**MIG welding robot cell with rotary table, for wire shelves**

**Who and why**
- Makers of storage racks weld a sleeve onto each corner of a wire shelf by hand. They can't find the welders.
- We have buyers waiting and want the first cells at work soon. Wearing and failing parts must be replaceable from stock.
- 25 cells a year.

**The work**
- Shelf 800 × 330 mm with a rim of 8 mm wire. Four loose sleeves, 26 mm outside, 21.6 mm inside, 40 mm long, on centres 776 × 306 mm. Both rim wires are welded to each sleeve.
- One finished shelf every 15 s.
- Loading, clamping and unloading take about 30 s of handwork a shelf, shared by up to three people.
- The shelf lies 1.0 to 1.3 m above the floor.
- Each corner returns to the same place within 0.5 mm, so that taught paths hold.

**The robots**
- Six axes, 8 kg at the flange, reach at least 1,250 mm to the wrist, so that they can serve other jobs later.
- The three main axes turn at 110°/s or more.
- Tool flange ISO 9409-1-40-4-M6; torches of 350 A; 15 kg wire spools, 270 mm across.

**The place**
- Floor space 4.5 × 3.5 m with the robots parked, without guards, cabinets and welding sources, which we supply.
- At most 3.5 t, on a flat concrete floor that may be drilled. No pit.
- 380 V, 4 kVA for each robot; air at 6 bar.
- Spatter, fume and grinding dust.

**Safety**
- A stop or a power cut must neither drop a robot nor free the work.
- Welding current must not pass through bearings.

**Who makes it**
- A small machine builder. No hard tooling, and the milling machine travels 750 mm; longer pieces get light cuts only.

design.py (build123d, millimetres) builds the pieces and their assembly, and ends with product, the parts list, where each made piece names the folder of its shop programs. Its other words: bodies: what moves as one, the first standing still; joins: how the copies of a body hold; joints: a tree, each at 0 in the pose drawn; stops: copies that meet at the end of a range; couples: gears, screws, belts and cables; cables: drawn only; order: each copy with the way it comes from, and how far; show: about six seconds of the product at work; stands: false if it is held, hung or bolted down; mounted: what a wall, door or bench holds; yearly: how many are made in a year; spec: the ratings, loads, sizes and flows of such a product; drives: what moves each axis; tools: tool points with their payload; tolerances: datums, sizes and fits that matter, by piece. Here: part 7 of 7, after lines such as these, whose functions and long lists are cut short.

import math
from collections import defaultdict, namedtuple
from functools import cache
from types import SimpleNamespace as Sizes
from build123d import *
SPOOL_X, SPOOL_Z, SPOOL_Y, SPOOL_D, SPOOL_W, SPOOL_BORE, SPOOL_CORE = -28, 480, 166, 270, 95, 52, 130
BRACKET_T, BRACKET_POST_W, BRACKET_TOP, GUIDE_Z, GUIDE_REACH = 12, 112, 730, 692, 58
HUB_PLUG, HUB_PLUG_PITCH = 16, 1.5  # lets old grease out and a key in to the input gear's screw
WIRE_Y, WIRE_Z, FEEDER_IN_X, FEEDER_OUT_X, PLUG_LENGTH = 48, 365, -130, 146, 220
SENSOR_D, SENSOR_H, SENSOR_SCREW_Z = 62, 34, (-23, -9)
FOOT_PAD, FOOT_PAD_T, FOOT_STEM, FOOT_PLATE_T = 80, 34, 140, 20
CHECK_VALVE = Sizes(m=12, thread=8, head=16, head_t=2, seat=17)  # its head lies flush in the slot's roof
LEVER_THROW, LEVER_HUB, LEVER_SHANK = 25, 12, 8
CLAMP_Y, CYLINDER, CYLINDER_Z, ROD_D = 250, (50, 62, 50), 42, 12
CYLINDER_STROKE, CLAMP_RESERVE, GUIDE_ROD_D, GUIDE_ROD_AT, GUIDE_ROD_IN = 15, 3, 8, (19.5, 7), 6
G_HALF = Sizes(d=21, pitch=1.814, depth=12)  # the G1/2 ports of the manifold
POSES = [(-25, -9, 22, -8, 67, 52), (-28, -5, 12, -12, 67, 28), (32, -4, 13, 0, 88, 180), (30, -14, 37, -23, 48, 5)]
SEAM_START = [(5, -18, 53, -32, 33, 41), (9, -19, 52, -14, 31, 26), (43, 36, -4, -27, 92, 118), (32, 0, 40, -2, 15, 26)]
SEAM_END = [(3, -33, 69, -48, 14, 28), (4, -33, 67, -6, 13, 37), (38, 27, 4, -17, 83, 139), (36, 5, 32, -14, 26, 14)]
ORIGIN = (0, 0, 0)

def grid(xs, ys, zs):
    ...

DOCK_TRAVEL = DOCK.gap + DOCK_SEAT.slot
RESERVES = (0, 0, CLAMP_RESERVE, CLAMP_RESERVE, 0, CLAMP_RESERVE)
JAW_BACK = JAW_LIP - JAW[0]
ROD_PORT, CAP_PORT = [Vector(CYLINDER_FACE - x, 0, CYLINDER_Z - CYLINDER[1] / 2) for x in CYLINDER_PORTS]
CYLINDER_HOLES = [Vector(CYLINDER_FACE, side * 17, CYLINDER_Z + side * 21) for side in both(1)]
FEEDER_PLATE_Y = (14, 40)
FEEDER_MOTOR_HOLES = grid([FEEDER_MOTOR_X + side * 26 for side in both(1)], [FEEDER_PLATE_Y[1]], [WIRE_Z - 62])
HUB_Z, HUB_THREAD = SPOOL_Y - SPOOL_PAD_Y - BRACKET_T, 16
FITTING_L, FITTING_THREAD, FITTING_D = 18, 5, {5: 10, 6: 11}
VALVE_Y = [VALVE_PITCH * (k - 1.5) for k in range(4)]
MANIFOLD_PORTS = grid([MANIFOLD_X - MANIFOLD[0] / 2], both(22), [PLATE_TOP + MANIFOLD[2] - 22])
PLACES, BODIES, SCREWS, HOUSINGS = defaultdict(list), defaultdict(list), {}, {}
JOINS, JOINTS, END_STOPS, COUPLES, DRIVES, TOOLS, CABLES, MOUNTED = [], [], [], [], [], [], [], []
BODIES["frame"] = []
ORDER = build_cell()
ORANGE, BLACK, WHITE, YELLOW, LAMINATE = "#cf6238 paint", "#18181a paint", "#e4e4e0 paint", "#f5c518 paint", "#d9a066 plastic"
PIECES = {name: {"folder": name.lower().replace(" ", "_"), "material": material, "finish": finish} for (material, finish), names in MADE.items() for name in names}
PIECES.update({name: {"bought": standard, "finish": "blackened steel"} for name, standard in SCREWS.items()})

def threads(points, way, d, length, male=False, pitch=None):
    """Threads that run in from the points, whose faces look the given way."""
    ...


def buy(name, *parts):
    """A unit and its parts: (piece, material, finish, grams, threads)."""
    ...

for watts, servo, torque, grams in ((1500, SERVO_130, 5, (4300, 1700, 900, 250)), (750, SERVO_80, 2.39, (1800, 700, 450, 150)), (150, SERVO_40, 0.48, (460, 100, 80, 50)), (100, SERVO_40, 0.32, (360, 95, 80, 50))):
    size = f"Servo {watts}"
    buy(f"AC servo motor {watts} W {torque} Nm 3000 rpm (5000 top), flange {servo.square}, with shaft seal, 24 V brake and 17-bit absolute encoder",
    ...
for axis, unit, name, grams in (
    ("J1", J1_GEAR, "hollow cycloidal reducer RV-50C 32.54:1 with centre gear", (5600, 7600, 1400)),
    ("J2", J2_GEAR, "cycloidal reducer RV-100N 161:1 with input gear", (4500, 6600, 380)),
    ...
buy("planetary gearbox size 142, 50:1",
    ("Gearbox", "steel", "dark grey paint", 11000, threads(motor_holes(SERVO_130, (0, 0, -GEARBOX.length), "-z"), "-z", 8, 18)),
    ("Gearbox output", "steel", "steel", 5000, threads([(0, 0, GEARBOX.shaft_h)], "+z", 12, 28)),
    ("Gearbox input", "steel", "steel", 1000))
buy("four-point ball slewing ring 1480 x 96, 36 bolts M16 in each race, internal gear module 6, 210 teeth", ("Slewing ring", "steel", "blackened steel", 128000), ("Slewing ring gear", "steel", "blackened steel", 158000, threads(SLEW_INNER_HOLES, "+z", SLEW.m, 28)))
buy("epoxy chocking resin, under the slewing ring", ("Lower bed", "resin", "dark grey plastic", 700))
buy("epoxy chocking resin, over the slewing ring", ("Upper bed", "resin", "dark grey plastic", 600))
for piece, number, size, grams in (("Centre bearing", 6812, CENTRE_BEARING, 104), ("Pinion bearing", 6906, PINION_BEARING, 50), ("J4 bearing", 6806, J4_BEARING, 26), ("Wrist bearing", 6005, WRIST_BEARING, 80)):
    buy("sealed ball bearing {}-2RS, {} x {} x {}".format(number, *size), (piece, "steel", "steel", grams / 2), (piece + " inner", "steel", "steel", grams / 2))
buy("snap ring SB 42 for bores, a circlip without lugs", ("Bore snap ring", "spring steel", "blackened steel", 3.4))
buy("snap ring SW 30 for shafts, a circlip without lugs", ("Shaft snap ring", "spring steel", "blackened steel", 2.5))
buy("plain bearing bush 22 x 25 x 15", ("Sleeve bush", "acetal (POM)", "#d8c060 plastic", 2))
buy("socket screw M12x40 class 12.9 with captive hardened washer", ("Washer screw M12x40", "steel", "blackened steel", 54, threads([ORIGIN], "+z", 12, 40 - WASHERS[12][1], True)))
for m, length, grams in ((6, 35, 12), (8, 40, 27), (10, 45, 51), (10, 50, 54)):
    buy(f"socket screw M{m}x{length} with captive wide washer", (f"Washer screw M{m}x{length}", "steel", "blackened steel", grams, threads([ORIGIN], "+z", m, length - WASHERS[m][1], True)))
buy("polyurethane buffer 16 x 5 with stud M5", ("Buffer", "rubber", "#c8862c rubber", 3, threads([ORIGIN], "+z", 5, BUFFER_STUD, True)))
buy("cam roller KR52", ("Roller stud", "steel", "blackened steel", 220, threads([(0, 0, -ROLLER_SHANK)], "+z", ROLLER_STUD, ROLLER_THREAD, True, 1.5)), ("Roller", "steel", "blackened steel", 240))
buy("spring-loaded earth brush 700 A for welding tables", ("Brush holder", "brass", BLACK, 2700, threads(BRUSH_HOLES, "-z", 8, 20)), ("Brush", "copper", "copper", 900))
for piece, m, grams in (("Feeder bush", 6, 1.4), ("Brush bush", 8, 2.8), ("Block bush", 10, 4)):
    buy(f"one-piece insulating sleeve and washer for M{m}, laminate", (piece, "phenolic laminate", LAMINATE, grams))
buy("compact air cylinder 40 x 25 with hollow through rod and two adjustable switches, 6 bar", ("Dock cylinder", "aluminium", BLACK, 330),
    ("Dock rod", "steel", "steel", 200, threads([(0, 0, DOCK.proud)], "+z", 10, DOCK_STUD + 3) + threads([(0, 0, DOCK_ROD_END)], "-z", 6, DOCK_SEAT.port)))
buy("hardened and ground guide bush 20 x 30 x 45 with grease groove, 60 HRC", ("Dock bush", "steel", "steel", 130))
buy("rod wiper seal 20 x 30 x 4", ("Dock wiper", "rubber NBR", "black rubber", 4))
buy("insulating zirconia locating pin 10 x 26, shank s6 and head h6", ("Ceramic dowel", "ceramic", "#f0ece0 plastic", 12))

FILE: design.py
buy("face sealing air nipple M10", ("Air nipple", "brass", "brass", 6, threads([ORIGIN], "+z", 10, 8, True)))
buy("screw-in check valve M12 with flat head and sealing ring", ("Check valve", "brass", "brass", 9, threads([(0, 0, -CHECK_VALVE.head_t)], "+z", CHECK_VALVE.m, CHECK_VALVE.thread, True)))
buy("push-in air fitting M6 for tube 8", ("Air fitting", "brass", "chrome", 8, threads([ORIGIN], "+z", 6, FITTING_THREAD, True)))
buy("push-in air fitting M5 for tube 6", ("Clamp fitting", "brass", "chrome", 6, threads([ORIGIN], "+z", 5, FITTING_THREAD, True)))
buy("long push-in swivel elbow M5 for tube 6", ("Clamp elbow", "brass", "black plastic", 14, threads([ORIGIN], "+z", 5, FITTING_THREAD, True)))
buy("P-clip for tube 8, screw M6", ("Tube clip", "PA6", "black plastic", 2))
buy("sender or receiver of a light barrier 24 V, beam 10", ("Light barrier", "PA6", "black plastic", 60))
buy("double-acting compact air cylinder 32 x 15 with two guide rods, ports M5, 6 bar",
    ("Cylinder", "aluminium", "#e2e4e6 paint", 320, threads(CYLINDER_HOLES, "+x", 5, 10) + threads([ROD_PORT, CAP_PORT], "-z", 5, FITTING_THREAD + 1)),
    ("Cylinder rod", "steel", "steel", 150, threads([(JAW_BACK, 0, CYLINDER_Z)], "+x", 6, 13)))
buy("bank of four 5/2 hand lever valves G1/4 with detents, two of them behind a 5 bar regulator", ("Valve bank", "aluminium", "chrome", 1700), ("Valve lever", "PA6", "black plastic", 10))
buy("air manifold block G1/2", ("Air manifold", "aluminium", BLACK, 480, threads(MANIFOLD_PORTS, "-x", G_HALF.d, G_HALF.depth, pitch=G_HALF.pitch)))
buy("screw plug G1/2 with sealing ring", ("Manifold plug", "brass", "brass", 35, threads([ORIGIN], "+z", G_HALF.d, G_HALF.depth - 2, True, G_HALF.pitch)))
buy("air filter, regulator and oiler G1/4 with gauge and lockable 3/2 dump valve", ("Air filter", "aluminium", "#22262c paint", 800))
buy("levelling foot M20, pad 80", ("Levelling foot", "steel", "black plastic", 700, threads([(0, 0, FOOT_STEM)], "+z", 20, FOOT_STEM - FOOT_PAD_T, True)))
buy("keyed hybrid coupling 12, 12 poles", ("Lead coupling", "PA6", "black plastic", 15))
buy("wire shelf 800 x 330 with corner sleeves", ("Shelf", "stainless steel 304", "stainless steel", 2000))
buy("timing belt HTD 500-5M-9", ("Belt", "rubber", "black rubber", 14))
buy("lip seal 45 x 62 x 7", ("Tube seal", "rubber NBR", "black rubber", 15))
buy("axial face seal 124 x 140", ("Roll seal", "rubber NBR", "black rubber", 14))
buy("grommet for corrugated hose 40", ("Hose gland", "rubber EPDM", "black rubber", 15))
buy("cable grommet 24 x 19", ("Lead grommet", "rubber EPDM", "black rubber", 4))
buy("screw plug DIN 908 M16x1.5 with sealing ring", ("Hub plug", "steel", "blackened steel", 24, threads([ORIGIN], "+z", HUB_PLUG, 11, True, HUB_PLUG_PITCH)))
buy("sealing screw M6", ("Vent screw", "steel", "blackened steel", 4, threads([ORIGIN], "+z", 6, 7, True)))
buy("ring terminal M5 for 4 to 6 mm2", ("Earth lug", "copper", "zinc steel", 3))
buy("grease nipple M6", ("Grease nipple", "brass", "brass", 4, threads([ORIGIN], "+z", 6, 6, True)))
buy("lifting eye DIN 580 M12", ("Lifting eye", "steel", "zinc steel", 180, threads([ORIGIN], "+z", 12, 20, True)))
buy("heavy connector socket size 24B with six modules: 6 contacts of 40 A, 24 of 10 A, 50 for signals, and earth", ("Base socket", "aluminium", "dark grey paint", 380))
buy("insulated angled welding panel socket 400 A, M24x1.5", ("Weld inlet", "brass", "black plastic", 150, threads([ORIGIN], "+z", 24, 12, True, 1.5)))
buy("thin nut M24x1.5", ("Weld inlet nut", "PA6", "black plastic", 4, threads([ORIGIN], "-z", 24, 8, pitch=1.5)))
buy("angled gas bulkhead coupling M12x1", ("Gas inlet", "brass", "chrome", 35, threads([ORIGIN], "+z", 12, 8, True, 1)))
buy("thin nut M12x1", ("Gas inlet nut", "brass", "chrome", 5, threads([ORIGIN], "-z", 12, 4, pitch=1)))
buy("four-roll wire drive with gas valve 24 V and Euro socket", ("Feeder", "aluminium", "#9a9a9c paint", 2600, threads([(FEEDER_OUT_X, WIRE_Y, WIRE_Z)], "+x", 24, 16, pitch=1.5)))
buy("worm gear motor 24 V 80 W for the wire drive", ("Feeder motor", "steel", "#202022 paint", 2200, threads([(p.X, FEEDER_PLATE_Y[0], p.Z) for p in FEEDER_MOTOR_HOLES], "+y", 6, 12)))
buy("Euro plug of the torch cable", ("Torch plug", "PA6", "#26282e plastic", 450, threads([ORIGIN], "+z", 24, 14, True, 1.5)))
buy("torch shock sensor with break contact 24 V, ISO 9409-1-40", ("Shock sensor", "aluminium", BLACK, 450, threads(grid([0], SENSOR_SCREW_Z, [SENSOR_H]), "+z", 6, 15)))
buy("robot MIG torch 350 A, air cooled, 50 degree neck", ("Torch body", "PA6", "black plastic", 320), ("Torch nut", "brass", "brass", 30), ("Torch neck", "copper", "#3a3a3c paint", 180), ("Torch nozzle", "copper", "chrome", 90))
buy("spool hub 52 with drag brake", ("Spool axle", "steel", "blackened steel", 360, threads([ORIGIN], "+z", 12, BRACKET_T, True)), ("Spool hub", "PA6", "black plastic", 230, threads([(0, 0, HUB_Z + SPOOL_W + HUB_THREAD)], "+z", SPOOL_BORE, HUB_THREAD, True, 3)))
buy("spool hub nut 52 x 3", ("Spool nut", "PA6", "black plastic", 40, threads([(0, 0, 13)], "+z", SPOOL_BORE, 13, pitch=3)))
buy("spool D270 with 15 kg of welding wire 1.0", ("Spool", "PS", "#1e1e20 plastic", 700), ("Wire coil", "steel", "copper", 15000))
buy("insulated wire conduit coupling M12", ("Wire guide", "steel", "chrome", 130, threads([ORIGIN], "+z", 12, BRACKET_T, True)))
PIECES["Shelf"]["prop"] = PIECES["Bore snap ring"]["flexible"] = PIECES["Shaft snap ring"]["flexible"] = True
PIECES.update({"Lock nut": {"bought": "ISO4035 M20"}, "Roller nut": {"bought": "ISO4035 M20x1.5"}, "Socket nut": {"bought": "ISO4032 M4"}, "Standoff": {"bought": "STANDOFF M3x8"}})
PIECES.update({"Lead gland": {"bought": "GLAND M12", "finish": "brass"}, "Gland nut": {"bought": "ISO4035 M12x1.5", "finish": "brass"}})


def arms_to(poses):
    return {f"arm {k + 1} J{n + 1}": pose[n] - rest[n] for k, (pose, rest) in enumerate(zip(poses, POSES)) for n in range(6)}


def shut(number):
    return {f"lever {number}.{k + 1}": LEVER_THROW for k in range(len(VALVE_Y))} | {f"clamp {number}.{k + 1}": CYLINDER_STROKE - reserve for k, reserve in enumerate(RESERVES)}


# The next shelf is clamped, the table brings it and is docked, and the four torches weld its corners while the one after it is clamped
SHOW = [
    {"move": shut(6), "seconds": 0.4},
    {"move": {"table": 60}, "seconds": 3},
    {"move": {"dock": DOCK_TRAVEL}, "seconds": 0.3},
    {"move": arms_to(SEAM_START), "seconds": 1.2},
    {"move": arms_to(SEAM_END) | shut(5), "seconds": 1.8, "steady": True},
    {"move": arms_to(POSES) | {"dock": 0}, "seconds": 1.2},
]

product = {
    "name": "Four-arm MIG welding cell with a six-station ring table",
    "yearly": 25,
    "pieces": PIECES,
    "bodies": dict(BODIES),
    "joins": JOINS,
    # Each station plate is set on the ring and screwed down. Their dowel holes are reamed through both pieces, which are then numbered as a pair
    # and parted for coating. The plate's holes for its socket are reamed in a drill jig that sits on the posts' dowels, and the socket's in another
    "tolerances": {"together": [["Ring plate", "Station plate"]]},
    "joints": JOINTS,
    "stops": END_STOPS,
    "couples": COUPLES,
    # The clamps' cylinders are listed with the drives, though hand valves work them and not the controller
    "drives": DRIVES,
    "tools": TOOLS,
    # The cabinets, the four MIG sources and the guards stand apart and are left out: the lines end at each arm's connector box.
    # Fuses and earth leakage trips are in the cabinets. Each arm's base and the table's frame have an earth lug of their own.
    # Rails of one arm: its cabinet takes 380 V, 4 kVA, and gives
    #   220 V three-phase from six servo drives: J1 4 A (12 peak), J2 and J3 7.5 A (22), J4 1.5 A (4.5), J5 and J6 1.1 A (3.3);
    #     J1 to J3 by the 8 mm leads of 1.5 mm2, J4 to J6 by the 7 mm hybrid leads of 0.3 mm2, each with a keyed plug at its motor;
    #     J6's crosses J5 as two coiled flex leads of 4 mm, one with the same power and brake cores and one screened for the encoder
    #   24 V 3 A from a relay for each brake, in the same leads; the brakes hold when it is off
    #   5 V 0.6 A from the drives for the six encoders, by the 6 mm leads or the hybrid ones; 3.6 V from the battery board keeps their turns
    #   24 V to the shock sensor, whose break contact is an input of the stop circuit, by the torch cable and the feeder's supply
    # Its MIG source gives up to 350 A at 32 V to the weld inlet, and 24 V 4 A for the feeder's motor and gas valve to the base socket;
    #   with the gas they go by harness and feeder's supply, the current in a lead of 70 mm2 (360 A at 85 % duty in free air; a cycle's arc time is under 40 %).
    #   It returns by the rest pins that the jaws press the rim on, by fixture and track, whose joint faces are left bare, and by the two insulated brushes,
    #   from which a lead of 70 mm2 for each source leaves along the floor.
    # The table's cabinet has one drive (220 V, 7.5 A, 22 peak), a brake relay and an encoder input, whose two leads leave along the floor,
    #   and the dock's valve and two inputs for its end switches: the table turns only with the pin down.
    #   It feeds the light barrier too, and reads it when the dock has locked: a shelf with an open lever gets no arc at the next stop.
    # Air at 6 bar comes up through the dock's pin while the table stands, and the sockets' check valves hold it while it turns:
    #   supply ring, filter, lockable dump valve, ring main, four hand valves a station, and a tube to each end of each clamp cylinder.
    # Stop buttons on cabinets and pendants open two channels, which drop all drives' contactors, set the brakes and stop the arcs; the clamps keep the work until a lever or the dump valve frees it.
    "cables": CABLES,
    "order": ORDER,
    "show": SHOW,
    # The pedestals and the light barrier's posts are anchored to the floor, and the table's eight feet are grouted to it
    "stands": False,
    "mounted": MOUNTED,
    "spec": {"grams": 2934000},
}
